**Hand-over after the visit: bump-and-go rover toy**

The customer is a toy importer who supplies discount and supermarket chains. The chains reopen the price every year, so this is a cheap product and has to stay one. Every extra part or minute on the line will be questioned. Volume is 100,000 a year.

They want a battery floor toy that looks like a tracked explorer robot with a binocular head. A child switches it on and it drives off. When it meets a wall or a chair leg it finds another way by itself, with no controller. Lights must show from the front and from both sides, and there is sound while it runs.

What they need:

- In play, the eyes stand at least 155 mm above the floor. For transport the toy fits a carton of 230 x 130 x 160 mm inside.
- A child can make it look up and down, and the head stays where it is left.
- Under 450 g with cells.
- AA cells, 4.5 V in all. Each is at most 14.5 mm across and 50.5 mm long. Running power is 1.6 W, and a set lasts 4 hours.
- At least 0.25 m/s on hard floors and thin mats, indoors, among crumbs and hair.
- It takes a child's hand of 30 N on the head, the sides or the wheels.
- It is dropped from 850 mm and the cells stay in. They come out only with a tool, and no small part comes loose with them.
- EN 71-1 and EN 62115, age three and up. Reversed cells or a blocked drive must do no harm.
- The line has briefly trained staff. A lead in the wrong place must not make an unsafe toy.

We have a moulding hall with its own tool room, printing and assembly lines. Regular suppliers cover stamping, die casting, turned and headed parts, springs, wire, rubber, circuit boards, motors, plating and packaging.

## Design

## What 1.6 W and a child's hand allow

Seven lamps at 10 mA, a small speaker at 70 mA on average and one small motor at up to 0.21 A make 0.35 A. At 4.5 V that is 1.6 W, the whole budget. Four hours take 0.35 x 4 = 1.4 Ah from the cells.

The load cases are 30 N on the head against its stops, on a side pod and on a wheel, and the 850 mm drop with 69 g of cells on their door.

## Turning away from a wall with one motor

| Option | Current and power | Verdict |
|---|---|---|
| Two motors, live tracks, bump switches | 2 x 0.21 + 0.14 = 0.56 A, 2.5 W | Over the power limit |
| One motor on the rear wheels, reversed by a switch | 1.6 W | Needs a bump switch, a reversing driver and steering |
| One motor driving two small wheels in a free turret | 1.6 W | Chosen: the gearing does the steering |

The turret swivels 90.5 mm ahead of the rear axle. A vertical shaft on the swivel axis drives the wheels' axle. About half of the weight rests on the turret: 350 g gives 1.7 N.

- **Rolling:** at a tenth of the toy's weight the drag is 0.34 N, so the shaft carries only 0.34 x 10.5 / (1.8 x 0.9) = 2.2 mN·m. The gripping tyres hold the heading.
- **Against a wall:** with a friction of 0.8 the tyres slip at 1.4 N, which is 9 mN·m on the shaft. Slipping tyres no longer hold the heading, and the shaft swings the turret round.

One axle bearing is a slot that lets the axle lift 0.5 mm there, so the wheel on that side slips first.

Tracks that touched the floor would resist this turning. The pods are therefore rigid mouldings that hang 4.7 mm clear.

## From motor to tyre

A size 130 motor lies lengthwise on the chassis floor. Three meshes, 8:32, 10:40 and 10:18, give 28.8:1. At 7,500 rpm the axle turns at 260 rpm, and 21 mm tyres make that 0.29 m/s. The first two meshes are module 0.5. The last one takes the bumps and is module 0.6.

| Axis | Needs | Has |
|---|---|---|
| Drive axle | 0.34 N x 10.5 = 3.6 mN·m | 0.6 x 28.8 x 0.9³ = 12.6 mN·m |
| Turret swivel | ring friction 1.7 N x 0.15 x 9.8 = 2.5 mN·m, plus the tyres' scrub, to be tested | 9 mN·m when the tyres slip |
| Neck, lying level | 50 g at 71 mm = 35 mN·m | about 275 mN·m, to be tested |
| Head tilt | 50 g at 24 mm = 12 mN·m | about 90 mN·m, to be tested |

The turret's load runs on a moulded ring of 9.2 to 10.4 mm radius, outside the middles of the axle bearings, so it does not cock. The rear axle is undriven. A 30 N push on a wheel 8 mm above the floor bends this 4 mm axle with 30 x 27 = 810 N·mm, or 129 MPa, which cold-heading steel carries.

## A head that folds and stays put

A fixed head with eyes at 155 mm has its top about 18 mm higher, at 173, and misses the carton's 160. So the head folds.

With one hinge the face would tip down as the neck folds. With the neck fully folded, the face's middle would end 46 mm above the floor, inside the cab, whose roof is at 80. Two hinges keep the head above the roof: a neck hinge at 113 mm and a head hinge 47 mm along the neck. Each is braked by a squeezed O-ring, which needs no adjustment.

With 30 N at the head's middle, the neck's rear stop takes 30 x 71 / 13 = 164 N; at the head's top it is 30 x 89 / 13 = 205 N. Ribs stand inside the neck behind its stops.

## Keeping three cells in

The cells lie side by side under the floor. Their door has two tapered tabs at the front and one M3 screw at the rear. Two ribs between the cells stiffen it, to keep the tabs in their slots in a drop. The screw is wound through the door's own thread and stays captive. It tightens in a brass insert, against a post of the door that bears on the insert.

## Leads that cannot be swapped into harm

Seven leads plug into the sound board. With one plug type, a swapped supply lead would bypass its fuse. Each pin-out therefore has its own series: XH supply, EH motor, PH nose and eyes, ZH hub lamps, PicoBlade speaker. Only leads with the same pin-out can change places.

Resettable fuses and a reverse guard cover a stalled motor and a reversed set of cells. A single reversed cell would get past the guard and be charged by the other two, so it could leak or burst. A plastic rib beside each plus contact prevents that: it stands 1.9 mm off the end wall and the contact 0.3 + 0.7 = 1.0 mm, so a flat minus end stops 0.9 mm short, while a plus pole 1 mm high still gets through. It does so by only 0.1 mm, so its contact must be checked in moulded bays. The hub lamps stay on the chassis and shine through open spokes, so no wire turns with a wheel. The eye lead runs in slots of the bracket and neck, with slack at both pivots. An 8 mm chimney in the roof insert passes its plug.

## What each piece is made of

At 100,000 a year moulds pay for themselves, and headed shafts waste less steel than turned ones.

| Pieces | Material | Process and what it asks |
|---|---|---|
| Shell, chassis, pods with panels and sprockets, neck, bracket with caps, roof insert, head, wheels, windscreen, door, turret's bottom plate | ABS | Injection moulding; walls near 1.5 mm, draft |
| Hub domes | Clear ABS | Injection moulding; gate on the hidden rim |
| Eye lenses, bumper window | PS | Injection moulding; gate on a flange |
| Turret, gear cover, compound gear, axle crown | Acetal | Injection moulding; slides well |
| Motor pinion, spur gear, shaft pinion | PA6 | Injection moulding; each meshes with acetal |
| Drive tyres | TPE | Injection moulding; stretched on |
| Two stepped shafts, rear axle | Cold-heading steel C10C | Cold formed, knurled, nickel plated |
| Hinge pin | Bolt steel 23MnB4 | Headed, tempered |
| Cell contacts | Phosphor bronze | Stamped, plated |
| Cell springs | Spring steel | Coiled, plated |
| Three boards | FR4, 1 mm | Etched, soldered |

Gate stubs can stand 0.5 mm proud, so gates near moving parts get at least 0.6 mm of room. Motor, switch, speaker, lamps, plugs, O-rings, clip, gear pin, insert and screws are bought.

## Building and opening it

1. Push the turret with its shaft up through the chassis sleeve and clip it. Fit motor, gears and cover, then the drive axle and bottom plate.
2. Fit contacts, switch, speaker, lamps and sound board. Plug in all but the eye lead, and test before the body goes on.
3. Add the rear axle, pods, wheels and domes.
4. Build neck and head with the eye lead inside, and screw the bracket to the roof insert and that to the shell.
5. Plug in the eye lead and close the body with four screws from below. Put in the cells and screw on the door.

For service the same four screws free the body. The eye lead is long enough to lift the body off and unplug it.

## Against the brief

| Target | Verdict |
|---|---|
| Eyes at 155 mm or more | Met with the neck up and the head looking ahead: 177 mm. Missed with the head tipped right down: 141 mm. Its lower stop must move from 45° to 26°, unless the buyer exempts looking down |
| Carton 230 x 130 x 160 mm | Met: 206 x 115 x 141 mm, folded |
| Under 450 g | Met on paper: 350 g is the design figure; a sum of the pieces comes nearer 400. To be weighed |
| 4.5 V, 1.6 W | Met on paper while rolling, with no margin, so to be measured; a stall draws more until the fuse trips |
| 4 hours | To be tested: 1.4 Ah |
| 0.25 m/s | Met on paper with fresh cells only: 0.29 m/s. Below about 4 V it is missed, so the gearing must be made faster and the power worked out again |
| Turns away from walls | To be tested on several floors |
| Crumbs and hair | To be tested: the skirt shields the wheels, but nothing is sealed |
| Lights in front and at the sides, sound | Met: lamps in nose, eyes and both hubs, and a speaker |
| Head looks up and down | Met: 129° of tilt |
| Head stays put | To be tested |
| 30 N by hand | To be tested |
| 850 mm drop, cells stay in | To be tested |
| Tool needed, no small loose part | Met: the screw stays on the door |
| Swapped leads | Met for the plugs: only like pin-outs can change places |
| Reversed cells, blocked drive | Guarded on paper; to be tested before release, also with each cell alone the wrong way round |
| EN 71-1, EN 62115 | To be tested |
| Cheap to make | Not costed: pieces, moulds and line minutes are still to be priced |

Weak spots, of which the first two stay open and I accept the rest:

- The neck's rear stop works at an estimated 30 MPa under 30 N at the head's middle, which leaves ABS little margin, and at about 38 MPa with the push at the head's top, which leaves next to none. The stop's wall in the bracket and the rib behind it must be thickened.
- The turret is only 2.5 mm clear of the floor, so thick rugs stop the toy, and the edge of a thin mat may too. The buyer has yet to say how thick the mats are; for more than 2.5 mm the skirt must be raised.
- The tracks do not turn.
- Folded, the head reaches 29 mm past the front of the pods and would meet a wall first.
- The neck folds fully only with the head tipped up.

design.py (build123d, millimetres) builds the pieces and their assembly, and ends with product, the parts list, where each made piece names the folder of its shop programs. Its other words: bodies: what moves as one, the first standing still; joins: how the copies of a body hold; joints: a tree, each at 0 in the pose drawn; after: joints that move first; holds_by: the pair that keeps a setting, or hand, or load; stops: copies that meet at the end of a range; couples: gears, screws, belts and cables; rolls: how it runs on the floor; cables: drawn only; order: each copy with the way it comes from, and how far; show: about six seconds of the product at work; along: threaded on before the wire is fixed; in_place: wound, tied or threaded where it sits; yearly: how many are made in a year; spec: the ratings, loads, sizes and flows of such a product; turn: leaves its place by turning; drives: what moves each axis. Part 1 of 3:

FILE: design.py
"""Bump-and-go toy rover with a binocular head. Millimetres; the nose points to -y, its left side is +x."""
import collections
import functools
import math

from build123d import *


# Mouldings and screws
WALL = 1.5
DRAFT = 1
PIN_DRAFT = 0.5
KNURL_FIT = 0.02  # interference of a shaft before its knurl adds about 0.2
CEMENT = 0.12  # room for solvent cement round a spigot
GATE_STUB, GATE_ROOM = 0.5, 0.7  # the tallest stub that a gate leaves, and the room that it gets
SCREW_D, SCREW_SHORT, SCREW_LONG = 2.3, 6, 8  # self-tapping pan heads
PILOT, CLEAR, BOSS, POCKET = 1.8, 2.6, 5, 5.2  # pilot, clearance hole, boss and head pocket

# Axes
TURRET_Y = -40
DRIVE_Z = 10.5  # radius of the drive wheels
AXLE_Y, WHEEL_R = 50.5, 35
ELBOW_Y, ELBOW_Z = -18, 113
NECK_L, NECK_LEAN, HEAD_PITCH = 47, 7, 9
NECK_RANGE, HEAD_RANGE = (-45, 107.5), (-84, 45)

# Body shell. Rows: y, half width at the foot, knee x and z, fullness, crease x and z, roof z
SHELL_FOOT, ROOF_FLAT = 30, 16.5
SHELL_ROWS = [
    (-86, 28, 25.3, 56, 1, 21.6, 77.8, 78.3), (-73.5, 28.3, 25.8, 56.5, 1, 21.7, 78.5, 79), (-61, 28.6, 26.4, 58, 1, 21.8, 79.4, 80),
    (-48.5, 29, 27.2, 61, 1, 22, 80.3, 81), (-36, 29.4, 28.2, 64.5, 1, 22.1, 81.5, 82.3), (-23.5, 30, 29.2, 68, 1.1, 23.2, 83.7, 84.3),
    (-11, 31, 30.3, 71.5, 1.3, 24, 86.6, 87.6), (1.5, 32.5, 31.8, 75, 1.5, 24.3, 89.6, 92.8), (14, 36.5, 35.5, 79, 1.7, 24, 91.8, 97.6),
    (26.5, 43.5, 42, 83.5, 1.9, 23.6, 93.6, 99.7), (39, 47.5, 46, 87, 2.1, 24, 95.5, 99.8), (51.5, 48.5, 47, 87, 2.1, 24, 96, 98.8),
    (64, 48, 46.3, 84, 1.9, 23.6, 95, 97.2), (76.5, 45.5, 43.8, 78, 1.7, 22.8, 91, 94), (91, 41, 39.5, 67, 1.6, 21, 80, 84),
]
SHELL_PLAN = [(25, -83.9, 27.9, 90.6, 42.5), (105, -67.6, 18.9, 86.5, 34)]  # z, nose y and half width, tail y and half width
BROW_PLAN = [(64, -68.3, 22.7, 95, 60), (90, -63.3, 19.3, 95, 60)]
NOSE_R, TAIL_R, CAB_BLEND = 5, 6, 1
RIM = [(-95, 37.3), (-70, 37.3), (-20, 50), (AXLE_Y, 50), (AXLE_Y + 5, 58), (100, 58)]  # lower edge of the shell, y and z
WINDOW = [(-90, 55.3), (-16, 68.3), (-23, 76.8), (-90, 68)]  # sill, then brow
CAB = [(52, -74, 21.4, 26), (72, -64.8, 20.4, 24.3), (88, -61.5, 18, 20.5)]  # windscreen: z, front y, half widths front and rear
CAB_REAR, CAB_R, GLASS = -8, 4.5, 1.3
VENT_Y, VENT_W, VENT_X, VENT_DEPTH = (49, 61, 73), 3.6, (33.5, 43.5), 0.5
COLLAR_Y, COLLAR_Z, COLLAR_R, COLLAR_X = -59, 38.5, 9, 31.5  # half-round swelling over each pod's mount
NOSE_SCREW, NOSE_SCREW_Z = (20.8, -73.4), 36
TAIL_SCREW, TAIL_SCREW_Z = (23, 75), 74
ROOF_SCREWS = [(-44.5, 75.5), (58, 89.5)]  # y, and z of the cup's underside
ROOF_POST, ROOF_POST_W, ROOF_POST_GAP = (15, -59), 5.6, 0.15  # two posts of the chassis carry the cab roof through the windscreen's deck

# Roof insert and neck bracket
INSERT_X, INSERT_Y = 16, (-54, 80)
WELL_X, WELL_Y, WELL_Z, WELL_WALL = 11, (-36, 40), 74, 1.25
WELL_PAD = 13.2
BLOCK_X, BLOCK_Y, BLOCK_Z, BLOCK_RIBS = 9.8, (-49.5, -39), 85.6, (-6, 0, 6)
ARM_SLOPE, ARM_X, ARM_R = 23, 11, 11
ARM_POCKET, ARM_POCKET_DEPTH = (14, 39, 6), 2.5  # from and to along the bracket, half height
ARM_SCREWS = [(42, -5.8), (57, -3)]  # along and across the bracket
ARM_PIN, ARM_EXIT, PLUG_WAY = (26, 0), 52, 8  # locating pin, where the eye lead leaves, and the bore that passes its plug
ARM_GUIDES = [(32, 5), (38.5, 2), (45, 5)]  # staggered slots that hold the eye lead and take a pull off it
LEAD_SLOT, LEAD_DEPTH = 1, 2.3  # for two wires of 0.9, one over the other
CAP_R, CAP_H = 9.8, 1.1
TRUNNION_D = 7.9
CORD, RING_H = 2, 1.5  # the O-rings that brake the two hinges are squeezed by a quarter
NECK_RING, HEAD_RING, RING_STRETCH, RING_GROOVE = 13, 8, 0.3, 2.5  # their bores; each is stretched on a hub

# Neck
NECK_X, NECK_R, NECK_TOP_R, NECK_CHAMFER = 7, 12.3, 12, (3.4, 2)
NECK_POCKET, NECK_POCKET_DEPTH = (1.5, 23.5, 10, 18), 2.5  # centre y and z, width, length
NECK_PINS, PIN_D = (11, 37), 3
NECK_RIBS = [(13, -8), (29.5, -5), (37, 5)]  # z of a rib behind each of the three stops, and y of the lead's slot at its unloaded end
HINGE_PIN_D, HINGE_PIN_L, HINGE_PIN_HEAD, HINGE_PIN_X = 3, 23, 5, 13.3

# Head, from its hinge: y to the rear, z up
HEAD_X, HEAD_MID, HEAD_HALF, PLATE = 33.3, 24, 12, 1.7
FACE_Y, BEZEL, BACK_Y = -41, 7, 25.5
SIDE_X, SIDE_R = 19.5, 13.8
RIBS, RIB_PITCH, RIB_W, RIB_H, CORE_END = 20, 3, 2, 0.9, 30
PANEL_X, PANEL_Y, PANEL_H = 21, (-29.5, 23), (3.3, 4.6, 0.4)  # raised panel: height at the front, crown and rear
DENT_Y, DENT_SIZE, DENT_DEPTH = -20, (11, 7.5), 0.4  # oval hollow in that panel
FACE_RECESS, FACE_PLATE = 0.6, 2
EYE_X, EYE_R, DOT_R, DOT_ANGLES = 14, 9.7, 12, (8, 24, 40, 56)
BOWL = [(16.5, 0), (18.6, 3.8, 8), (20, 10.3)]  # round collar under the head: r and z
LUG = [(7, 10), (8.3, 13.4, 0.7), (11.4, 11.6, 6), (13.3, 8.8, 0.8), (13.7, 0)]  # hinge lug: x and r; its inner edge slopes to lead the O-ring in
LUG_WALL, LUG_RIB = 1.3, 4
HEAD_STOPS = (8, 15)  # the front and rear landings begin so far from the hinge, along the neck
TONGUE_X, TONGUE_W, TONGUE_H = 15, 1.3, 0.7
HEAD_SCREWS, HEAD_SCREW_Z = [(x, y) for x in (-13, 13) for y in (-19, 19.5)], 29
EYE_BOARD, EYE_BOARD_Y, EYE_SCREW = (44, 19), -28, 6.3
TIE_POST, TIE_Z, TIE_W, TIE_LOOP = HEAD_SCREWS[2], 19.5, 2.5, 4.5  # the eye lead is tied to this post

# Track pods: circles y, z, r under the band
POD = [(-69, 22.5, 17), (-16, 17.5, 12), (-24.5, 44.5, 12)]
POD_X, POD_WEB, POD_PANEL, POD_RIM = (33, 53.3), 1.2, 1.1, 1.15
CLEATS, CLEAT_X, CLEAT_W, CLEAT_H = 22, (36.5, 50), 3.6, 0.8
DRUM_R, DRUM_X, DRUM_POST = 13.5, 35.5, 9.5
SPROCKETS = {"large": (15.7, 6, 12, 12.1), "small": (11.5, 3.3, 12, 6)}  # radius, hub ring, notches, spigot radius
SPROCKET_H, SPROCKET_RIM = 3.6, 2
POD_SCREWS, POD_BOSS = [(-66.3, 26.5, 29.5), (-24, 36, 34)], 6.4  # y, z, and x of the joint face

# Rear wheels
WHEEL_X, WHEEL_W, DOME_R, TREADS = 37, 20, 23, 60
DOME_SEAT, DOME_WALL, SPOKES = 15.5, 1.2, 5
AXLE_D, AXLE_L, AXLE_SEAT = 4, 103, 7
GUARD_R, GUARD_X, GUARD_FOOT = 39.5, 54, 28

# Chassis. Rows: z, nose y, then half widths at the nose, waist, hip and wheels
FLOOR_Z = 23
TUB_ROWS = [(23, -72.8, 23, 26, 28, 34), (39, -79.2, 25.3, 26.7, 29, 34.3), (78, -79.9, 26, 27.4, 29.7, 35)]
TUB_Y, TUB_TAIL = (-20, 0, 18), 88
LIGHT = [(-16.3, 25.6), (16.3, 25.6), (11.3, 32.4, 2.5), (-11.3, 32.4, 2.5)]  # bumper window, x and z
NOSE_LAMP_X, NOSE_LAMP_Z, NOSE_BOARD, NOSE_BOARD_Y = (-8.8, 0, 8.8), 29.8, (30, 16), -66.5
HUB_LAMP_Z = 46
BOARD, BOARD_AT, BOARD_SCREW, FR4 = (44, 27), (0, 34, 32), 18, 1
SPEAKER_Y, SPEAKER_D, SPEAKER_SEAT = 68, 28, 1
SWITCH_AT, SWITCH_EARS = (24.5, 58.5, 29), 7.5

# Battery bay for three AA cells (IEC LR6: 14.5 across at most, 49.2 to 50.5 long)
CELL_D, CELL_L, CELL_PITCH, CELL_Z = 14.3, 50.3, 15, 15.5
BAY_X, BAY_L, BAY_Y, BAY_Z, SADDLE_Y = 22.8, 57, 18, 8, 16
GUIDE_H, GUIDE_RAMP = 1.9, 2.7
DOOR_T, DOOR_TAB_X, DOOR_TAB_W, DOOR_TAB_L, DOOR_TAB_TIP, BAY_LIP = 1.5, 12, 7, 2.6, 0.7, 4.5
DOOR_RIB_W, DOOR_RIB_H, DOOR_RIB_RAMP = 1.1, 3, (2.5, 8)  # two ribs between the cells; each rises from and to so far from the end walls
DOOR_SWING, DOOR_DRAW = 20, 4  # the door opens by this angle, and is then drawn out of its slots
DOOR_SCREW_Y, DOOR_SEAT, DOOR_POCKET = 54, 10.5, 6
DOOR_POST, DOOR_POST_BORE = 7, 3.3
DOOR_SCREW_D, DOOR_SCREW_L, DOOR_THREAD, DOOR_NECK = 3, 10, 3.5, 2.1  # a captive M3 screw: once wound through the door's own thread, its neck turns free there
NUT_D, NUT_L, NUT_Z = 4, 4, 15  # the brass insert that it tightens in, flush with the end of its boss
STRIP, STEM_W, PAD_W, PAD_H, BRIDGE_H, TERMINAL_H = 0.3, 4, 10, 14.4, 17.5, 19.5
DIMPLE_D, DIMPLE_H = 3, 0.7
SPRING_D, SPRING_WIRE, SPRING_COILS, SPRING_FREE = 5.5, 0.5, 4, 9.5  # it presses with 3.8 to 5.5 N, whatever the cell's length
TERMINAL_OFFSET, TAG_W, PRONG_W, BARB = 5.2, 2.2, 1.1, 0.55

# Drive: 8:32 and 10:40 in module 0.5, then 10:18 in module 0.6; teeth, shafts, sleeve and thrust ring are greased
MODULE, SHIFT, BACKLASH = 0.5, 0.2, 0.1
MOTOR_TEETH, CROWN_TEETH, PINION_TEETH, SPUR_TEETH, AXLE_TEETH = 8, 32, 10, 40, 18
CrownMesh = collections.namedtuple("CrownMesh", "module pinion crown radii addendum reach clearance backlash")  # addendum of the pinion and reach of the crown in modules
MOTOR_MESH = CrownMesh(MODULE, MOTOR_TEETH, CROWN_TEETH, (7.9, 9), 0.95, 0.75, 0.15, 0.2)
AXLE_MESH = CrownMesh(0.6, PINION_TEETH, AXLE_TEETH, (5.3, 5.8, 6.3), 1.05, 0.85, 0.3, 0.3)
CROWN_DISC, CROWN_FLOAT = 1.3, 0.15
SHAFT_D, SHAFT_BODY, SHAFT_PLAY = 2, 3, 0.15  # the two stepped shafts: their ends, their middles, and the play in a bearing
CROWN_Y = TURRET_Y + MODULE * (PINION_TEETH + SPUR_TEETH) / 2
MOTOR_Y, MOTOR_Z = CROWN_Y + 15.5, 35.5
MOTOR_D, MOTOR_FLATS, MOTOR_L, MOTOR_BOSS, MOTOR_TAG = 20.1, 15.1, 25, 6.1, 6.6  # size 130 can
SPUR_Z, SPUR_W, SLEEVE_Z, NECK_TOP, COVER_Z = 40.3, 3, 34.5, 36.8, 44.3
SPUR_HUB = COVER_Z - GATE_ROOM - SPUR_Z  # top of the spur gear's hub, which carries its gate
CLIP_Z, CROWN_SEAT, GEAR_PIN_Z, GEAR_PIN_L = SLEEVE_Z + 0.15, 35, 25.8, 20
SHAFT_Z, PINION_Z, PINION_W = (13.5, 47.5), 14, 4.5
SHAFT_STEPS = (PINION_Z + PINION_W, NECK_TOP + 0.1)  # shoulders for the pinion and the spur gear
COVER_X, COVER_Y, COVER_FOOT, COVER_WALL = 13.8, (-53.5, 7), 34, 1
COVER_SCREWS = [(-17.5, -42), (17.5, -42), (17.5, 1)]

# Turret
SKIRT_R, SKIRT_Z, SKIRT_WALL = 25, (2.5, 22), 1.15
SWIVEL_D, SWIVEL_BORE, THRUST_R = 7.3, 7.5, (9.2, 10.4)  # the thrust ring lies outside the bearing that carries the nose
BEARINGS, LIFT = [(-9.5, -7.3), (7.3, 9.85)], 0.5  # from and to in x; the left one locates the axle both ways
GROOVE_D, GROOVE_W = 6, 0.75  # for a DIN 6799 clip
TURRET_SCREW, TURRET_SCREW_Z, TURRET_PLATE = 14, 12.5, 1.2
CROWN_RELIEF = (6.5, 3.5, 0.3)  # hollow in the turret's plate that clears the axle crown's gate: half length, half width and depth
DRIVE_X, DRIVE_W, DRIVE_FLANGE, TYRE, DRIVE_AXLE_L = 10, 6.3, (0.6, 1.6), 2, 32
CROWN_HUB, AXLE_COLLAR = (2.2, BEARINGS[1][0] - 0.1), 4  # the axle crown is pressed up to a collar

X, Y, Z = Vector(1, 0, 0), Vector(0, 1, 0), Vector(0, 0, 1)
FLOOR_TOP = FLOOR_Z + WALL
SIDES = (-1, 1)
ON_BASE = (Align.CENTER, Align.CENTER, Align.MIN)


def sin(degrees):
    return math.sin(math.radians(degrees))


def cos(degrees):
    return math.cos(math.radians(degrees))


def tan(degrees):
    return math.tan(math.radians(degrees))


def level(z):
    return Plane.XY.offset(z)


def side_plane(x):
    """Sketches on it are drawn in y and z."""
    return Plane.YZ.offset(x)


def front_plane(y):
    """Sketches on it are drawn in x and z; it faces -y."""
    return Plane.XZ.offset(-y)


def outline(plane, corners):
    """A polygon; a corner (a, b, r) is rounded."""
    with BuildSketch(plane) as sketch:
        Polygon(*[c[:2] for c in corners], align=None)
        for a, b, r in [c for c in corners if len(c) == 3]:
            fillet(sketch.vertices().sort_by_distance((a, b, 0))[0], r)
    return sketch.sketch


def oblong(plane, a0, a1, b0, b1, r=0):
    return outline(plane, [(a, b, r) if r else (a, b) for a, b in ((a0, b0), (a1, b0), (a1, b1), (a0, b1))])


def cross(plane, a, b, span, thick):
    """Two ribs that cross at a, b."""
    arm = [(span / 2, -thick / 2), (span / 2, thick / 2), (thick / 2, thick / 2)]
    return outline(plane, [(a + u * c - v * s, b + u * s + v * c) for c, s in ((1, 0), (0, 1), (-1, 0), (0, -1)) for u, v in arm])


def belt(plane, circles, grow=0):
    """The outline of a belt laid round circles (a, b, r), listed anticlockwise."""
    rounds = [(Vector(a, b), r + grow) for a, b, r in circles]
    normals = [math.degrees(math.atan2((q - p).Y, (q - p).X) - math.acos((r - s) / (q - p).length)) for (p, r), (q, s) in zip(rounds, rounds[1:] + rounds[:1])]
    on = lambda k, angle: rounds[k][0] + Vector(cos(angle), sin(angle)) * rounds[k][1]
    with BuildSketch(plane) as sketch:
        with BuildLine():
            for k, leaves in enumerate(normals):
                meets = normals[k - 1]
                ThreePointArc(on(k, meets), on(k, meets + (leaves - meets) % 360 / 2), on(k, leaves))
                Line(on(k, leaves), on((k + 1) % len(rounds), leaves))
        make_face()
    return sketch.sketch


def prism(sketch, way, depth, draft=0, mode=Mode.ADD):
    """Feature: a sketch drawn out along way, narrowing by draft."""
    return extrude(sketch, depth, dir=way, taper=draft, mode=mode)


def across(corners, half, mode=Mode.ADD):
    """Feature: a side outline drawn right across, from -half to half."""
    return prism(outline(side_plane(-half), corners), X, 2 * half, mode=mode)


def peg(at, way, d, length, draft=PIN_DRAFT, mode=Mode.ADD):
    """Feature: a round post, d across where it starts, narrowing by draft."""
    with Locations(Plane(origin=at, z_dir=way)):
        if draft:
            return Cone(d / 2, d / 2 - length * tan(draft), length, align=ON_BASE, mode=mode)
        return Cylinder(d / 2, length, align=ON_BASE, mode=mode)


def hole(at, way, d, length, draft=0):
    return peg(at, way, d, length, draft, Mode.SUBTRACT)


def lead_in(at, way, d, size=0.3):
    """Feature: a chamfer at the mouth of a hole."""
    return peg(at, way, d + 2 * size, size + 0.1, 45, Mode.SUBTRACT)


def screw_boss(tip, way, length, depth, d=BOSS):
    """Feature: a boss that runs from its tip along way into a wall, with its pilot hole."""
    peg(tip, way, d, length, -PIN_DRAFT)
    hole(tip, way, PILOT + 0.1, depth, PIN_DRAFT)


def screw_cup(end, way, length, bore=POCKET, wall=1.3):
    """Feature: a hollow post for a screw's head, from its closed end along way out through a wall."""
    peg(end, way, bore + 2 * wall, length, -PIN_DRAFT)
    hole(Vector(end) + way * WALL, way, bore, length + 4, -PIN_DRAFT)
    hole(end, way, CLEAR, WALL)


def turned(corners, mode=Mode.ADD):
    """Feature: a profile (r, z) revolved about z."""
    return revolve(outline(Plane.XZ, corners), Axis.Z, mode=mode)


# ---------------------------------------------------------------- body


def half_section(y, foot, knee_x, knee_z, full, crease_x, crease_z, roof):
    """From the foot up a conic to the crease, then over the shoulder to the flat of the roof."""
    a, knee, b = Vector(foot, y, SHELL_FOOT), Vector(knee_x, y, knee_z), Vector(crease_x, y, crease_z)
    weights = [((1 - t) ** 2, 2 * full * t * (1 - t), t * t) for t in (0, 0.07, 0.18, 0.33, 0.5, 0.67, 0.82, 0.93, 1)]
    return [(a * p + knee * q + b * r) / (p + q + r) for p, q, r in weights] + [Vector(ROOF_FLAT, y, roof)]


@functools.cache
def skin(inset=0):
    """The sculpted body, or the surface that lies inset under it."""
    grid, wires = [half_section(*row) for row in SHELL_ROWS], []
    for i, row in enumerate(grid):
        right = []
        for j, point in enumerate(row):
            runs = [(b - a).normalized() for a, b in zip(row[max(j - 1, 0):j + 1], row[max(j, 1):j + 2])] if j < 9 else [-X]
            run = sum(runs, Vector()).normalized()
            normal = (grid[min(i + 1, len(grid) - 1)][j] - grid[max(i - 1, 0)][j]).cross(run).normalized()
            push = Vector(normal.X, 0, normal.Z) / (normal.X ** 2 + normal.Z ** 2) / run.dot(runs[0])
            right.append(point - push * inset - Z * (inset if j == 0 else 0))
        left = [Vector(-p.X, p.Y, p.Z) for p in right]
        flanks = [Edge.make_spline(points[:9], parameters=list(range(9))) for points in (right, left[8::-1])]
        top = [Edge.make_line(a, b) for a, b in ((right[8], right[9]), (right[9], left[9]), (left[9], left[8]))]
        wires.append(Wire([flanks[0], *top, flanks[1], Edge.make_line(left[0], right[0])]))
    return Solid.make_loft(wires)


def plan_body(rows, inset=0):
    """Nose and tail seen from above, with their round corners and their lean."""
    with BuildPart() as body:
        sections = []
        for z, nose, nose_x, tail, tail_x in rows:
            right = [(nose_x - inset, nose + inset, NOSE_R - inset), (nose_x + 48 - inset, nose + 130), (tail_x - inset, tail - inset, TAIL_R - inset)]
            sections.append(outline(level(z), right + [(-p[0], *p[1:]) for p in right[::-1]]))
        loft(sections, ruled=True)
    return body.part


@functools.cache
def cab(inset=0):
    """The room that the windscreen fills."""
    with BuildPart() as room:
        loft([outline(level(z), [(inset - x, y + inset, CAB_R - inset), (x - inset, y + inset, CAB_R - inset), (rear - inset, CAB_REAR + inset), (inset - rear, CAB_REAR + inset)]) for z, y, x, rear in CAB], ruled=True)
    return room.part


@functools.cache
def window_slot(side):
    """One half of the slot for the windscreen; it opens outward for its slide."""
    with BuildPart() as slot:
        prism(outline(side_plane(0), WINDOW), X * side, 70, -DRAFT)
    return slot.part


def under_rim(rise=0, arch=GUARD_R + 0.2):
    """All that lies below the shell's lower edge, with the wheel arches."""
    with BuildPart() as below:
        across([(RIM[0][0] - 30, -20), (RIM[-1][0] + 30, -20), (RIM[-1][0] + 30, RIM[-1][1] + rise), *[(y, z + rise) for y, z in RIM[-2:0:-1]], (RIM[0][0] - 30, RIM[0][1] + rise)], 90)
        if arch:
            peg((-90, AXLE_Y, WHEEL_R), X, 2 * arch, 180, 0)
    return below.part


def on_arm(along, over):
    """A place on the neck bracket as y and z from the neck hinge."""
    return along * cos(ARM_SLOPE) + over * sin(ARM_SLOPE), over * cos(ARM_SLOPE) - along * sin(ARM_SLOPE)


ARM = [(0, 0, ARM_R - 0.3), (*on_arm(62, 2 - ARM_R), 2), (*on_arm(57, ARM_R - 1.8), 1.8), (*on_arm(-6.3, ARM_R - 3), 3)]
WELL_SCREWS = [(ELBOW_Y + y, ELBOW_Z + z) for y, z in (on_arm(*place) for place in ARM_SCREWS)]
CHIMNEY_Y = ELBOW_Y + on_arm(ARM_EXIT, -ARM_R)[0]


@functools.cache
def make_body_shell():
    (sill_y, sill_z), (tip_y, tip_z) = WINDOW[:2]
    with BuildPart() as sill:  # the ledge under the windscreen and the thick brow over it
        across([(sill_y, sill_z - 2), (tip_y + 3, tip_z - 1.5), (tip_y + 3.5, 95), (sill_y, 95)], 40)
        add(cab(), mode=Mode.SUBTRACT)
    with BuildPart() as room:
        add(skin(WALL))
        add(plan_body(SHELL_PLAN, WALL), mode=Mode.INTERSECT)
        add(sill.part, mode=Mode.SUBTRACT)
    with BuildPart() as visor:
        prism(oblong(level(65), -40, 40, -95, -55), Z, 22)
        add(plan_body(BROW_PLAN), mode=Mode.SUBTRACT)
    with BuildPart() as vents:
        for side in SIDES:
            for k, y in enumerate(VENT_Y):
                x0, x1 = (side * (x - 0.6 * k * k) for x in VENT_X)
                prism(oblong(level(70), min(x0, x1), max(x0, x1), y - VENT_W / 2, y + VENT_W / 2, VENT_W / 2 - 0.2), Z, 30)
        add(skin(VENT_DEPTH), mode=Mode.SUBTRACT)
    with BuildPart() as collars:
        for side in SIDES:
            peg((side * 24, COLLAR_Y, COLLAR_Z), X * side, 2 * COLLAR_R + 2, COLLAR_X - 24, 10)
        fillet([e for e in collars.edges().filter_by(GeomType.CIRCLE) if abs(e.arc_center.X) > 30], 1.5)
        prism(oblong(level(COLLAR_Z - 12), -COLLAR_X - 0.6, COLLAR_X + 0.6, -80, -40), Z, 26, 3, Mode.INTERSECT)
    with BuildPart() as posts:
        for side in SIDES:
            screw_boss((side * TAIL_SCREW[0], TAIL_SCREW[1], TAIL_SCREW_Z), Z, 20, 14.8)
            prism(cross(level(ROOF_SCREWS[0][1]), side * ROOF_POST[0], ROOF_POST[1], ROOF_POST_W, 0.9), Z, 6, -PIN_DRAFT)  # stands on the windscreen's deck
        add(skin(WALL / 2), mode=Mode.INTERSECT)
    with BuildPart() as shell:
        add(skin())
        add(plan_body(SHELL_PLAN), mode=Mode.INTERSECT)
        add(collars.part)
        add([visor.part, vents.part, room.part], mode=Mode.SUBTRACT)
        for side in SIDES:
            hole((side * 23, COLLAR_Y, COLLAR_Z), X * side, 2 * COLLAR_R - 1.6, COLLAR_X - 24.9, 10)
            add(window_slot(side), mode=Mode.SUBTRACT)
        add(under_rim(), mode=Mode.SUBTRACT)
        prism(oblong(level(70), -WELL_X - 1.8, WELL_X + 1.8, WELL_Y[0] - 1.8, WELL_Y[1] + 1.8, 1), Z, 40, mode=Mode.SUBTRACT)
        prism(oblong(level(92), 0.8 - INSERT_X, INSERT_X - 0.8, WELL_SCREWS[0][0] - 3.5, WELL_SCREWS[1][0] + 3.5, 1), Z, 20, mode=Mode.SUBTRACT)  # passes the bracket's screws
        for (y, z), length in zip(ROOF_SCREWS, (5, 8.2)):
            screw_cup((0, y, z), Z, length, BOSS + 0.3)
        for side in SIDES:
            screw_boss((side * NOSE_SCREW[0], NOSE_SCREW[1], NOSE_SCREW_Z), Z, 21, 19)
        add(posts.part)
        round_sill = [(side * x, y, sill_z + (y - sill_y) * (tip_z - sill_z) / (tip_y - sill_y)) for side in SIDES for x, y in ((10, -78), (24, -77), (27, -45))]
        for middles in (round_sill, [(0, -66, 80)]):  # blends round the sill and along the brow
            fillet([min(shell.edges(), key=lambda edge: (edge @ 0.5 - at).length) for at in middles], CAB_BLEND)
    return shell.part


def screen_outline():
    """The windscreen from the side: it reaches behind the sill and the brow, and has a deck under the roof screw."""
    (sill_y, sill_z), (tip_y, tip_z), (_, brow_z) = WINDOW[:3]
    deck_y, deck_z = ROOF_SCREWS[0]
    return [(sill_y, sill_z - 2), (tip_y + 2.4, tip_z - 1.6), (tip_y + 1.6, brow_z + 1), (tip_y - 6, brow_z + 1), (deck_y + 6, deck_z), (sill_y, deck_z)]


@functools.cache
def make_windscreen():
    """The deck runs back along both side panes as two shelves, which bear on the walls of the roof well."""
    deck_y, deck_z = ROOF_SCREWS[0]
    under_deck = [(y, z - GLASS) for y, z in screen_outline()[3:]]
    well_x = WELL_X + WELL_WALL + 0.2
    with BuildPart() as inside:
        add(cab(0.15 + GLASS))
        across([(under_deck[-1][0], 40), (0, 40), (0, under_deck[0][1]), *under_deck], 30, Mode.INTERSECT)
    with BuildPart() as screen:
        add(cab(0.15))
        across(screen_outline(), 30, Mode.INTERSECT)
        add(inside.part, mode=Mode.SUBTRACT)
        prism(oblong(level(deck_z - 3), -well_x, well_x, WELL_Y[0] - WELL_WALL - 0.2, 0, 1.7), Z, 8, mode=Mode.SUBTRACT)
        hole((0, deck_y, deck_z), -Z, CLEAR, GLASS)
    return screen.part


@functools.cache
def make_roof_insert():
    deep = ELBOW_Z - WELL_Z
    with BuildPart() as plate:
        add(skin(-WALL))
        prism(oblong(level(72), -INSERT_X, INSERT_X, *INSERT_Y, 3), Z, 35, DRAFT, Mode.INTERSECT)
        add(skin(), mode=Mode.SUBTRACT)
    with BuildPart() as insert:
        prism(oblong(level(WELL_Z - WELL_WALL), -WELL_X - WELL_WALL, WELL_X + WELL_WALL, WELL_Y[0] - WELL_WALL, WELL_Y[1] + WELL_WALL, 1.5), Z, deep, -PIN_DRAFT)
        for y, z in WELL_SCREWS:  # pads under the heads of the bracket's screws
            prism(oblong(level(z - 3.2), -WELL_PAD, WELL_PAD, y - 2.8, y + 2.8), Z, 20, -PIN_DRAFT)
        add(skin(-WALL / 2), mode=Mode.INTERSECT)
        add(plate.part)
        prism(oblong(level(WELL_Z), -WELL_X, WELL_X, *WELL_Y, 0.5), Z, deep, -PIN_DRAFT, Mode.SUBTRACT)
        prism(oblong(level(82), -BLOCK_X, BLOCK_X, *BLOCK_Y, 1.5), Z, BLOCK_Z - 82, 12)
        for x in BLOCK_RIBS:
            across_y = outline(side_plane(x - 0.7), [(BLOCK_Y[0] + 2, BLOCK_Z - 0.2), (BLOCK_Y[1] - 1.2, BLOCK_Z - 0.2), (BLOCK_Y[1] - 2, BLOCK_Z + 1), (BLOCK_Y[0] + 3.5, BLOCK_Z + 1)])
            prism(across_y, X, 1.4)
        prism(oblong(level(79), WALL - BLOCK_X, BLOCK_X - WALL, BLOCK_Y[0] + WALL, BLOCK_Y[1] - WALL, 0.5), Z, BLOCK_Z - WALL - 79, 3, Mode.SUBTRACT)
        for (y, z), length in zip(ROOF_SCREWS, (7.6, 8.2)):
            screw_boss((0, y, z + WALL), Z, length, 7.2)
        for y, z in WELL_SCREWS:
            hole((-20, y, z), X, CLEAR, 40)
        with BuildPart() as chimney:  # shuts the eye lead in from the bracket to the well's floor
            peg((0, CHIMNEY_Y, WELL_Z), Z, PLUG_WAY + 2.6, 14)
            across([(ELBOW_Y + y, ELBOW_Z + z) for y, z in (on_arm(s, t - ARM_R) for s, t in ((30, -0.2), (30, 10), (70, 10), (70, -0.2)))], 10, Mode.SUBTRACT)
        hole((0, CHIMNEY_Y, WELL_Z - WELL_WALL), Z, PLUG_WAY, 14, -PIN_DRAFT)
    return insert.part


def cheek(left):
    """One half of the neck bracket, about the neck hinge: the left one on the +x side, the right one mirrored to -x."""
    (start, end, half), inner = ARM_POCKET, ARM_X - WALL
    pocket = lambda x, grow: outline(side_plane(x), [(*on_arm(s, t), 2.5 + grow) for s, t in ((start - grow, -half - grow), (end + grow, -half - grow), (end + grow, half + grow), (start - grow, half + grow))])
    back, flank = -NECK_RANGE[0] - NECK_LEAN, NECK_R - (NECK_R - NECK_TOP_R) * NECK_RIBS[0][0] / NECK_L
    stop = lambda s, behind=0: ((flank + behind) * cos(back) + s * sin(back), s * cos(back) - (flank + behind) * sin(back))  # along the neck as it leans back
    with BuildPart() as part:
        prism(belt(side_plane(0), ARM), X, ARM_X, DRAFT)
        fillet(part.faces().sort_by(Axis.X)[-1].edges(), 0.7)
        prism(belt(side_plane(0), ARM, -WALL), X, inner, PIN_DRAFT, Mode.SUBTRACT)
        with BuildPart() as bulkhead:  # the neck's back stop, braced by the top wall
            prism(outline(side_plane(0), [stop(s, behind) for s, behind in ((11.5, -0.3), (11.5, 1.2), (16, 8), (18, 8), (18, -0.3))]), X, inner + 0.3, -PIN_DRAFT)
            prism(belt(side_plane(0), ARM, -0.5), X, ARM_X, mode=Mode.INTERSECT)
        swing = [(-20, -14), (3, -14), (10.5, -8), stop(4), stop(30), (-20, 20)]  # room for the neck
        prism(outline(side_plane(0), swing), X, NECK_X + 0.3, DRAFT, Mode.SUBTRACT)
        prism(pocket(ARM_X - 1, 1.3), -X, ARM_POCKET_DEPTH + 0.3, 3)
        prism(pocket(ARM_X, 0), -X, ARM_POCKET_DEPTH, 8, Mode.SUBTRACT)
        for place in ARM_SCREWS:
            peg((ARM_X, *on_arm(*place)), X, BOSS, 0.1, 0)
            peg((0, *on_arm(*place)), X, BOSS, inner, -PIN_DRAFT)
            hole((ARM_X + 0.1, *on_arm(*place)), -X, PILOT + 0.1, ARM_X + 1, PIN_DRAFT)
        pin = on_arm(*ARM_PIN)
        peg((inner - ARM_POCKET_DEPTH + 0.3, *pin), -X, PIN_D + (2.4 if left else 0.7), inner - ARM_POCKET_DEPTH + 0.3)
        if left:
            hub = NECK_RING + RING_STRETCH
            prism(belt(side_plane(inner), [ARM[0], ARM[-1]], -1), -X, inner - NECK_X - RING_H)  # seat and hub of the O-ring
            peg((inner, 0, 0), -X, hub, inner - NECK_X - 0.3, 0)
            hole((NECK_X, 0, 0), X, hub - 2.4, inner - NECK_X, DRAFT)
            peg((inner, 0, 0), -X, TRUNNION_D, inner - 2.5)
            hole((ARM_X, 0, 0), -X, POCKET, ARM_X - 4, PIN_DRAFT)
            hole((2.5, 0, 0), X, CLEAR, WALL)
            hole((0, *pin), X, PIN_D, 7)
            lead_in((0, *pin), X, PIN_D)
        else:
            peg((inner, 0, 0), -X, NECK_RING + CORD + 1.3, inner - NECK_X, DRAFT)  # friction ring, right opposite the O-ring
            hole((NECK_X, 0, 0), X, NECK_RING + CORD - 1.3, inner - NECK_X, DRAFT)
            for s, t in ARM_GUIDES:
                patch = lambda long, wide: outline(side_plane(0), [on_arm(s + a * long / 2, t + b * wide / 2) for a, b in ((-1, -1), (1, -1), (1, 1), (-1, 1))])
                prism(patch(1, LEAD_SLOT + 2.8), X, inner + 0.3, -PIN_DRAFT)
                prism(patch(2, LEAD_SLOT), X, LEAD_DEPTH, mode=Mode.SUBTRACT)
            peg((inner, 0, 0), -X, TRUNNION_D, inner + 2.5)
            hole((ARM_X, 0, 0), -X, POCKET, ARM_X - 4.5, PIN_DRAFT)
            hole((-2.5, 0, 0), X, PILOT + 0.1, 7, PIN_DRAFT)
            peg((0, *pin), -X, PIN_D - 0.2, 3, 0)
            prism(outline(side_plane(0), [on_arm(ARM_EXIT + a, b - ARM_R) for a, b in ((-1.3, -1), (1.3, -1), (1.3, 2.5), (-1.3, 2.5))]), X, LEAD_DEPTH, mode=Mode.SUBTRACT)  # way out for the eye lead
            mirror(about=Plane.YZ, mode=Mode.REPLACE)
    return part.part


@functools.cache
def make_left_cheek():
    return cheek(True)


@functools.cache
def make_right_cheek():
    return cheek(False)


def hinge_cap(left):
    with BuildPart() as cap:
        turned([(0, 0), (CAP_R, 0), (CAP_R, CAP_H - 0.4), (CAP_R - 0.4, CAP_H), (4.9, CAP_H + 0.2), (4.8, CAP_H - 0.15), (4.3, CAP_H - 0.15), (4.2, CAP_H + 0.3), (0, CAP_H + 0.3)])
        with Locations((0, 0, CAP_H - 0.15)), PolarLocations(6.9, 6, 25):
            Box(2.8, 0.6, 1, align=ON_BASE, mode=Mode.SUBTRACT)
        spigot = POCKET / 2 - CEMENT
        turned([(1.5, 0), (1.5, -3), (spigot - 0.3, -3), (spigot, -2.7), (spigot, 0)])
        if left:
            hole((0, 0, 0), Z, 3, CAP_H + 0.3)  # lets a driver reach the hinge screw, which stays captive behind it
    return cap.part


def make_left_hinge_cap():
    return hinge_cap(True)


def make_right_hinge_cap():
    return hinge_cap(False)


# ---------------------------------------------------------------- neck and head


def neck_body(rows, mode=Mode.ADD):
    """Feature: a loft through the neck's outline, at each x so much smaller."""
    loft([belt(side_plane(x), [(0, 0, NECK_R), (0, NECK_L, NECK_TOP_R)], -less) for x, less in rows], ruled=True, mode=mode)


NECK_ROWS = [(0, 0), (NECK_X - NECK_CHAMFER[0], 0.05), (NECK_X, NECK_CHAMFER[1])]
LUG_GAPS = {-1: NECK_X - 0.01, 1: NECK_X + 0.1}  # the O-ring pushes the neck against the right lug
HEAD_RING_DEPTH = RING_H - 0.2


def neck_half(left):
    """About the neck hinge, z along the neck: the left one on the +x side, the right one mirrored to -x."""
    (y, z, wide, long), inner = NECK_POCKET, NECK_X - WALL
    pocket = lambda x, grow: oblong(side_plane(x), y - wide / 2 - grow, y + wide / 2 + grow, z - long / 2 - grow, z + long / 2 + grow, 2 + grow)
    fan = lambda z0, a0, a1: [(r * sin(a), z0 + r * cos(a)) for r, a in ((8, a0), (16, a0), (16, (a0 + a1) / 2), (16, a1), (8, a1), (8, (a0 + a1) / 2))]
    with BuildPart() as half:
        neck_body(NECK_ROWS)
        neck_body([(0, WALL), (NECK_ROWS[1][0] - 0.4, WALL + 0.05), (inner, WALL + 1.1)], Mode.SUBTRACT)
        with BuildPart() as ribs:
            for height, _ in NECK_RIBS:
                prism(oblong(side_plane(0), -NECK_R, NECK_R, height - 0.5, height + 0.5), X, inner + 0.3, -PIN_DRAFT)
            neck_body([(x, less + 0.5) for x, less in NECK_ROWS], Mode.INTERSECT)
        prism(pocket(inner + 0.5, 1.2), -X, NECK_POCKET_DEPTH + 0.3, 3)
        prism(pocket(NECK_X, 0), -X, NECK_POCKET_DEPTH, 8, Mode.SUBTRACT)
        for height, bore, wall in ((0, TRUNNION_D + 0.2, 1.3), (NECK_L, HINGE_PIN_D + 0.2, 2.1)):
            peg((0, 0, height), X, bore + 2 * wall, inner, -DRAFT)
            hole((NECK_X, 0, height), -X, bore + 0.12, NECK_X, PIN_DRAFT)
            lead_in((NECK_X, 0, height), -X, bore + 0.1)
        for height in NECK_PINS:
            peg((0, 0, height), X, PIN_D + (2.4 if left else 0.7), inner, -DRAFT)
            if left:
                hole((0, 0, height), X, PIN_D, inner)
                lead_in((0, 0, height), X, PIN_D)
            else:
                peg((0, 0, height), -X, PIN_D - 0.2, 2.7, 0)
                peg((-2.7, 0, height), -X, PIN_D - 0.2, 0.3, 45)
        floor = inner + 0.2 - NECK_POCKET_DEPTH
        if left:
            hole((floor, y, z), X, CLEAR, WALL)  # the neck's screw lies in this pocket
            hub = HEAD_RING + RING_STRETCH
            peg((inner + 0.5, 0, NECK_L), -X, hub + 2 * RING_GROOVE + 2, 1.6, DRAFT)  # groove and hub of the head's O-ring
            hole((NECK_X, 0, NECK_L), -X, hub + 2 * RING_GROOVE, HEAD_RING_DEPTH)
            peg((NECK_X, 0, NECK_L), -X, hub, HEAD_RING_DEPTH, 0)
            hole((NECK_X, 0, NECK_L), -X, HINGE_PIN_D + 0.32, NECK_X, PIN_DRAFT)
            lead_in((NECK_X, 0, NECK_L), -X, HINGE_PIN_D + 0.3)
        else:
            slots = [oblong(side_plane(0), at - LEAD_SLOT / 2, at + LEAD_SLOT / 2, height - 1, height + 1) for height, at in NECK_RIBS]
            for slot in slots + [outline(side_plane(0), way) for way in (fan(0, 95, 218), fan(NECK_L, -15, 50))]:  # this half holds the eye lead
                prism(slot, X, LEAD_DEPTH, mode=Mode.SUBTRACT)
            screw_boss((-floor, y, z), X, 2 * floor, 2 * floor)
            mirror(about=Plane.YZ, mode=Mode.REPLACE)
    return half.part


@functools.cache
def make_left_neck_half():
    return neck_half(True)


@functools.cache
def make_right_neck_half():
    return neck_half(False)


def head_plate(way, front):
    """Feature: the lid (way 1) or floor (-1) of the head, curling to the seam at the back."""
    z = lambda r: HEAD_MID + way * r
    with BuildSketch(side_plane(-HEAD_X - 1)) as profile:
        with BuildLine():
            for r in (HEAD_HALF, HEAD_HALF + PLATE):
                Line((front - 1, z(r)), (BACK_Y, z(r)))
                ThreePointArc((BACK_Y, z(r)), (BACK_Y + r * cos(45), z(r * sin(45))), (BACK_Y + r, HEAD_MID))
            Line((front - 1, z(HEAD_HALF)), (front - 1, z(HEAD_HALF + PLATE)))
            Line((BACK_Y + HEAD_HALF, HEAD_MID), (BACK_Y + HEAD_HALF + PLATE, HEAD_MID))
        make_face()
    prism(profile.sketch, X, 2 * HEAD_X + 2)
    plan = lambda r, inset: oblong(level(z(r)), inset - HEAD_X, HEAD_X - inset, front + inset, BACK_Y + 20, 1.8 - inset)
    loft([plan(0, -0.2), plan(HEAD_HALF + PLATE - 0.7, 0), plan(HEAD_HALF + PLATE + 0.1, 0.8)], ruled=True, mode=Mode.INTERSECT)
    rear = FACE_Y + BEZEL
    prism(oblong(level(z(HEAD_HALF)), -TONGUE_X - 0.1, TONGUE_X + 0.1, rear - TONGUE_W - 0.1, rear + 0.1), Z * way, TONGUE_H + 0.1, mode=Mode.SUBTRACT)
    for side in SIDES:  # ribs that centre the core
        prism(oblong(level(z(HEAD_HALF)), side * 22.85 - 0.5, side * 22.85 + 0.5, 12, 22), -Z * way, 1)


def raised_panel(inset):
    top, (front, crown, rear) = HEAD_MID + HEAD_HALF + PLATE - inset, PANEL_H
    with BuildPart() as panel:
        prism(oblong(level(top - 0.5), inset - PANEL_X, PANEL_X - inset, PANEL_Y[0] + inset, PANEL_Y[1] - inset, 4.5 - inset), Z, crown + 1, 15)
        with BuildSketch(side_plane(-HEAD_X)) as profile:
            with BuildLine():
                ThreePointArc((PANEL_Y[0], top + front), (PANEL_Y[0] + 19, top + crown), (PANEL_Y[1], top + rear))
                Polyline((PANEL_Y[1], top + rear), (PANEL_Y[1], top - 1), (PANEL_Y[0], top - 1), (PANEL_Y[0], top + front))
            make_face()
        prism(profile.sketch, X, 2 * HEAD_X, mode=Mode.INTERSECT)
        if not inset:
            fillet(panel.faces().sort_by(SortBy.AREA)[-2:].sort_by(Axis.Z)[-1].edges(), 0.8)
    return panel.part


@functools.cache
def make_head_lid():
    with BuildPart() as dent:
        with BuildSketch(level(HEAD_MID + HEAD_HALF + PLATE)), Locations((0, DENT_Y)):
            SlotOverall(*DENT_SIZE, rotation=90)
        extrude(amount=PANEL_H[1] + 1)
        add(Pos(0, 0, -DENT_DEPTH) * raised_panel(0), mode=Mode.SUBTRACT)
    with BuildPart() as lid:
        head_plate(1, FACE_Y - 1.2)
        add(raised_panel(0))
        add([raised_panel(PLATE), dent.part], mode=Mode.SUBTRACT)
        for x, y in HEAD_SCREWS:
            screw_boss((x, y, HEAD_SCREW_Z), Z, *((12, 10.5) if y < 0 else (8.8, 7.8)))
    return lid.part


def head_stop(way, s):
    """A place on the neck's front (way -1) or rear flank (1), s from the head's hinge, with the head at that end of its range; as y and z in the head."""
    taper = math.degrees(math.atan((NECK_R - NECK_TOP_R) / NECK_L))
    swing = way * (NECK_LEAN - HEAD_PITCH - HEAD_RANGE[(1 - way) // 2]) + taper
    return way * (NECK_TOP_R * cos(swing) + s * sin(swing)), NECK_TOP_R * sin(swing) - s * cos(swing)


def bowl(inset=0):
    """The collar under the head, or the hollow in it."""
    top = HEAD_MID - HEAD_HALF - (0 if inset else 0.5)
    (foot, _), (knee_r, knee_z, knee), (rim, rim_z) = BOWL
    with BuildPart() as part:
        turned([(0, inset), (foot - 0.6 * inset, inset), (knee_r - inset, knee_z + 0.3 * inset, knee - inset), (rim - inset, rim_z), (rim + 0.1 - inset, top), (0, top)])
    return part.part


@functools.cache
def make_head_floor():
    """The neck swings in a slot of the collar, between two hollow lugs; the slot's ends are flat landings, the head's stops."""
    under, top, low = HEAD_MID - HEAD_HALF - PLATE, HEAD_MID - HEAD_HALF, -20
    front, rear = (head_stop(way, s) for way, s in zip(SIDES, HEAD_STOPS))
    between = lambda grow: outline(front_plane(40), [(side * (LUG_GAPS[side] + grow + (top - z) * tan(PIN_DRAFT)), z) for side, z in ((-1, top), (-1, low), (1, low), (1, top))])
    with BuildPart() as slot:
        across([head_stop(-1, 30), (0, low), head_stop(1, 30), rear, (rear[0] - 0.1, top), (front[0] + 0.1, top), front], NECK_X + 1)
        prism(between(0), -Y, 80, mode=Mode.INTERSECT)
    with BuildPart() as hollow:
        add(bowl(LUG_WALL))
        for side in SIDES:
            cup = [(side * x, r) for x, r in ((LUG[0][0] + 1, 0), (LUG[0][0] + 1, LUG[1][1] - 2.2), (LUG[2][0] - 0.9, LUG[2][1] - 1.2), (LUG[3][0] - LUG_WALL, LUG[3][1] - 0.6), (LUG[4][0] - LUG_WALL, 0))]
            revolve(outline(Plane.XY, [(x, -r) for x, r in cup]), Axis.X, 180)
            prism(outline(Plane.XY, cup + [(x, -r) for x, r in cup[-2:0:-1]]), Z, LUG_WALL)
        prism(between(LUG_WALL + 0.1), -Y, 80, mode=Mode.SUBTRACT)
        for side in SIDES:  # ribs that keep the O-ring from spreading the lugs
            prism(oblong(level(top), -22, 22, side * LUG_RIB - 0.45, side * LUG_RIB + 0.45), -Z, top - low, -PIN_DRAFT, Mode.SUBTRACT)
        prism(oblong(level(top), -5, 5, front[0] - 3.6, front[0] - LUG_WALL, 0.5), -Z, top - front[1] - LUG_WALL, DRAFT)
    with BuildPart() as floor:
        head_plate(-1, FACE_Y + 0.3)
        add(bowl())
        revolve(outline(Plane.XY, [(side * x, -r, *edge) for side in SIDES for x, r, *edge in LUG[::side]]), Axis.X, 180)
        add([hollow.part, slot.part], mode=Mode.SUBTRACT)
        with BuildPart() as boss:  # round the hinge pin's head
            peg((LUG[4][0] - LUG_WALL, 0, 0), X, POCKET + 0.2 + 2 * LUG_WALL, 8, 0)
            add(bowl(), mode=Mode.INTERSECT)
        prism(oblong(level(top), -9.5, 9.5, HEAD_SCREWS[1][1] - 1.2, HEAD_SCREWS[1][1]), Z, 4.5, DRAFT)  # stiffens the rear stop
        for x, y in HEAD_SCREWS:
            screw_cup((x, y, HEAD_SCREW_Z), -Z, HEAD_SCREW_Z - under - 1)
        hole((HINGE_PIN_X, 0, 0), -X, HINGE_PIN_D - KNURL_FIT, HINGE_PIN_L)
        hole((HINGE_PIN_X, 0, 0), X, POCKET + 0.2, 8)
    return floor.part


def visor_outline(y, r, half):
    """The section of the head's core: two arcs between flats."""
    with BuildSketch(front_plane(y)) as sketch:
        with Locations((0, HEAD_MID)):
            SlotCenterToCenter(2 * SIDE_X, 2 * r)
            if half < r:
                Rectangle(4 * SIDE_X, 2 * half, mode=Mode.INTERSECT)
    return sketch.sketch

@functools.cache
def core_room(reach=3):
    with BuildPart() as room:
        start = FACE_Y + BEZEL - reach
        prism(visor_outline(start, 11.4 + reach * tan(PIN_DRAFT), 20), Y, CORE_END - 1.4 - start, PIN_DRAFT)
    return room.part


@functools.cache
def make_head_core():
    start, root = FACE_Y + BEZEL, SIDE_R - RIB_H
    with BuildPart() as core:
        for side in SIDES:
            at = lambda r, y: (side * (SIDE_X + r), y)
            with BuildSketch(level(HEAD_MID)) as ribs:
                with BuildLine():
                    Polyline(at(SIDE_R, start + RIBS * RIB_PITCH + 0.3), at(SIDE_R, CORE_END + 1), at(0, CORE_END + 1), at(0, start - 2), at(SIDE_R - 1.45, start - 2), at(SIDE_R - 1.45, start), at(root, start))
                    for k in range(RIBS):
                        y = start + k * RIB_PITCH
                        Line(at(root, y), at(root, y + RIB_PITCH - RIB_W))
                        if k < RIBS - 1:
                            ThreePointArc(at(root, y + RIB_PITCH - RIB_W), at(SIDE_R, y + RIB_PITCH - RIB_W / 2), at(root, y + RIB_PITCH))
                    Line(at(root, y + RIB_PITCH - RIB_W), at(SIDE_R, start + RIBS * RIB_PITCH + 0.3))
                make_face()
            revolve(ribs.sketch, Axis((side * SIDE_X, 0, HEAD_MID), Y))
        prism(oblong(level(0), -SIDE_X - 5, SIDE_X + 5, CORE_END - 4, CORE_END + 1), Z, 2 * HEAD_MID)
        low, high = HEAD_MID - HEAD_HALF, HEAD_MID + HEAD_HALF
        across([(start - 3, low + 1.5), (start, low + 1.5), (start, low), (BACK_Y, low), (CORE_END - 0.2, low + 1), (CORE_END, HEAD_MID), (CORE_END - 0.2, high - 1), (BACK_Y, high), (start, high), (start, high - 1.5), (start - 3, high - 1.5)], 40, Mode.INTERSECT)
        add(core_room(), mode=Mode.SUBTRACT)
        prism(oblong(level(0), -23.5, 23.5, start - 5, CORE_END - 1.4), Z, 2 * HEAD_MID, mode=Mode.SUBTRACT)  # open above and below
    return core.part


@functools.cache
def make_face_plate():
    rear, back = FACE_Y + BEZEL, FACE_Y + FACE_PLATE
    with BuildPart() as face:
        prism(visor_outline(rear, SIDE_R, HEAD_HALF), -Y, BEZEL, DRAFT)
        chamfer(face.faces().sort_by(Axis.Y)[0].edges(), 0.3)
        prism(oblong(front_plane(rear), -TONGUE_X, TONGUE_X, HEAD_MID - HEAD_HALF - TONGUE_H, HEAD_MID + HEAD_HALF + TONGUE_H), -Y, TONGUE_W)
        prism(visor_outline(rear, SIDE_R - 1.3, HEAD_HALF - 1.3), -Y, BEZEL - FACE_PLATE, DRAFT, Mode.SUBTRACT)
        prism(visor_outline(FACE_Y, 11.6, 10.6), Y, FACE_RECESS, 10, Mode.SUBTRACT)
        for low, high, deep in ((2 - EYE_SCREW, EYE_SCREW - 2, 9), (EYE_SCREW + 2, HEAD_HALF - 1, 4.8), (1 - HEAD_HALF, -EYE_SCREW - 2, 4.8)):  # webs between the eyes
            prism(oblong(front_plane(back), -0.5, 0.5, HEAD_MID + low, HEAD_MID + high), Y, deep, PIN_DRAFT)
        for side in SIDES:
            hole((side * EYE_X, FACE_Y, HEAD_MID), Y, 2 * EYE_R + 0.2, FACE_PLATE)
            with Locations(front_plane(FACE_Y + FACE_RECESS)):
                with Locations(*[(side * EYE_X + a * DOT_R * cos(angle), HEAD_MID + b * DOT_R * sin(angle)) for angle in DOT_ANGLES for a in SIDES for b in SIDES]):
                    Cylinder(0.5, 1, mode=Mode.SUBTRACT)
            screw_boss((0, EYE_BOARD_Y, HEAD_MID + side * EYE_SCREW), -Y, EYE_BOARD_Y - back, EYE_BOARD_Y - back)
    return face.part


def make_eye_lens():
    """z = 0 is the back of the face plate; the tube behind stands on the eye board."""
    back = FACE_Y + FACE_PLATE - EYE_BOARD_Y
    with BuildPart() as lens:
        with BuildSketch(Plane.XZ):
            with BuildLine():
                Polyline((4.6, -1.8), (5.2, -1.8), (EYE_R - 0.5, 1.6), (EYE_R, 1.6), (EYE_R, 0), (EYE_R + 0.8, 0), (EYE_R + 0.8, -1.1), (7.9, -1.1), (5.2, -3.1), (4.4, -3.1), (4.3, back), (3.2, back), (3.1, -2.3))
                TangentArc((0.4, -1.4), (3.1, -2.3), tangent=(1, 0))
                Polyline((0.4, -1.4), (0, -1.4), (0, 0), (0.4, 0))
                TangentArc((0.4, 0), (4.6, -1.8), tangent=(1, 0))
            make_face()
        revolve(axis=Axis.Z)
        for r, floor in ((1.3, -0.25), (2.9, -0.8)):  # rings round the pupil
            turned([(r - 0.2, floor), (r + 0.2, floor - 0.05), (r + 0.3, 1), (r - 0.3, 1)], Mode.SUBTRACT)
    return lens.part


# ---------------------------------------------------------------- running gear


def track(side):
    (x0, x1), middle = POD_X, sum(POD_X) / 2
    web = x1 - POD_PANEL - POD_WEB
    (front_y, front_z, _), (rear_y, rear_z, _) = POD[:2]
    band = belt(Plane.XY, POD).wire()
    with BuildPart() as part:
        loft([belt(side_plane(x), POD, grow) for x, grow in ((x0, -0.15), (middle, 0), (x1, -0.15))], ruled=True)
        with BuildPart() as cleats:
            for k in range(CLEATS):
                point, run = band.position_at((k + 0.55) / CLEATS), band.tangent_at((k + 0.55) / CLEATS)
                out = Vector(0, run.Y, -run.X)
                out *= math.copysign(1, out.dot(Vector(0, point.X - POD[2][0], point.Y - POD[0][1])))
                seat = Plane(origin=Vector(middle, point.X, point.Y) - out * 0.5, x_dir=X, z_dir=out)
                a, b = (x - middle for x in CLEAT_X)
                prism(outline(seat, [(a, 0.1 - CLEAT_W / 2), (0, -CLEAT_W / 2), (b, 0.1 - CLEAT_W / 2), (b, CLEAT_W / 2 - 0.1), (0, CLEAT_W / 2), (a, CLEAT_W / 2 - 0.1)]), out, 2, 10)
            loft([belt(side_plane(x), POD, CLEAT_H + grow) for x, grow in ((x0, -0.15), (middle, 0), (x1, -0.15))], ruled=True, mode=Mode.INTERSECT)
        prism(belt(side_plane(x0), POD, -1.35), X, web - x0, 0.6, Mode.SUBTRACT)
        prism(belt(side_plane(x1), POD, -POD_RIM), -X, POD_PANEL, mode=Mode.SUBTRACT)
        # the drum inside the front of the band, and its post to the chassis
        (screw_y, screw_z, post), (cup_y, cup_z, cup) = POD_SCREWS
        peg((web, front_y, front_z), -X, 2 * DRUM_R, web - DRUM_X, 0.6)
        peg((DRUM_X, front_y, front_z), -X, 2 * DRUM_POST, DRUM_X - post, DRAFT)
        hole((x1, front_y, front_z), -X, 2 * SPROCKETS["large"][3], x1 - DRUM_X - WALL, PIN_DRAFT)
        hole((DRUM_X + WALL, front_y, front_z), -X, 2 * DRUM_POST - 2.6, DRUM_X - post, DRAFT)
        with Locations(side_plane(DRUM_X)), Locations((front_y, front_z)), PolarLocations(DRUM_R - 0.9, 12):
            Box(2.6, 1.2, 1, mode=Mode.SUBTRACT)
        hole((post, screw_y, screw_z), X, CLEAR, WALL)
        screw_cup((cup, cup_y, cup_z), X, web - cup + 0.5, wall=1.8)
        for y, z, x in POD_SCREWS:  # sockets for the chassis' bosses
            peg((x, y, z), -X, POD_BOSS + 2.2, 1.5, 0)
            hole((x, y, z), -X, POD_BOSS + 0.2, 1.5, -3)
        peg((web, rear_y, rear_z), -X, 2 * SPROCKETS["small"][3] + 2.6, 2.5, DRAFT)
        hole((x1, rear_y, rear_z), -X, 2 * SPROCKETS["small"][3], 6, PIN_DRAFT)
        if side < 0:
            mirror(about=Plane.YZ, mode=Mode.REPLACE)
    return part.part


@functools.cache
def make_left_track():
    return track(1)


@functools.cache
def make_right_track():
    return track(-1)


def make_side_panel():
    """Flat on both faces, so that one piece serves both pods."""
    with BuildPart() as panel:
        prism(belt(side_plane(0), POD, -1.4), X, POD_PANEL)
        y, z, r = POD[1]
        prism(oblong(side_plane(0), y + r - POD_RIM - GATE_ROOM, y + r, z - r, z + r), X, POD_PANEL, mode=Mode.SUBTRACT)  # flat for the gate, under the small sprocket
        for (y, z, _), (*_, spigot) in zip(POD, SPROCKETS.values()):
            hole((0, y, z), X, 2 * spigot + 0.4, POD_PANEL)
    return panel.part


def sprocket(r, ring, notches, spigot):
    spigot -= CEMENT
    with BuildPart() as part:
        with BuildSketch(Plane.XZ):
            with BuildLine():
                Polyline((0, SPROCKET_H), (ring - 0.3, SPROCKET_H), (ring - 0.2, SPROCKET_H - 0.5), (ring + 0.2, SPROCKET_H - 0.5), (ring + 0.3, SPROCKET_H - 0.1))
                ThreePointArc((ring + 0.3, SPROCKET_H - 0.1), ((ring + r) / 2, SPROCKET_H - 0.65), (r - 0.2, SPROCKET_RIM))
                Polyline((r - 0.2, SPROCKET_RIM), (r, 0), (spigot, 0), (spigot, -2.7), (spigot - 0.3, -3), (spigot - 1.2, -3), (spigot - 1.3, 1.5), (0, 2.1), (0, SPROCKET_H))
            make_face()
        revolve(axis=Axis.Z)
        with Locations((0, 0, 1)), PolarLocations(r - 0.8, notches):
            Box(4, 1.5, 3, align=ON_BASE, mode=Mode.SUBTRACT)
    return part.part


def make_large_sprocket():
    return sprocket(*SPROCKETS["large"])


def make_small_sprocket():
    return sprocket(*SPROCKETS["small"])
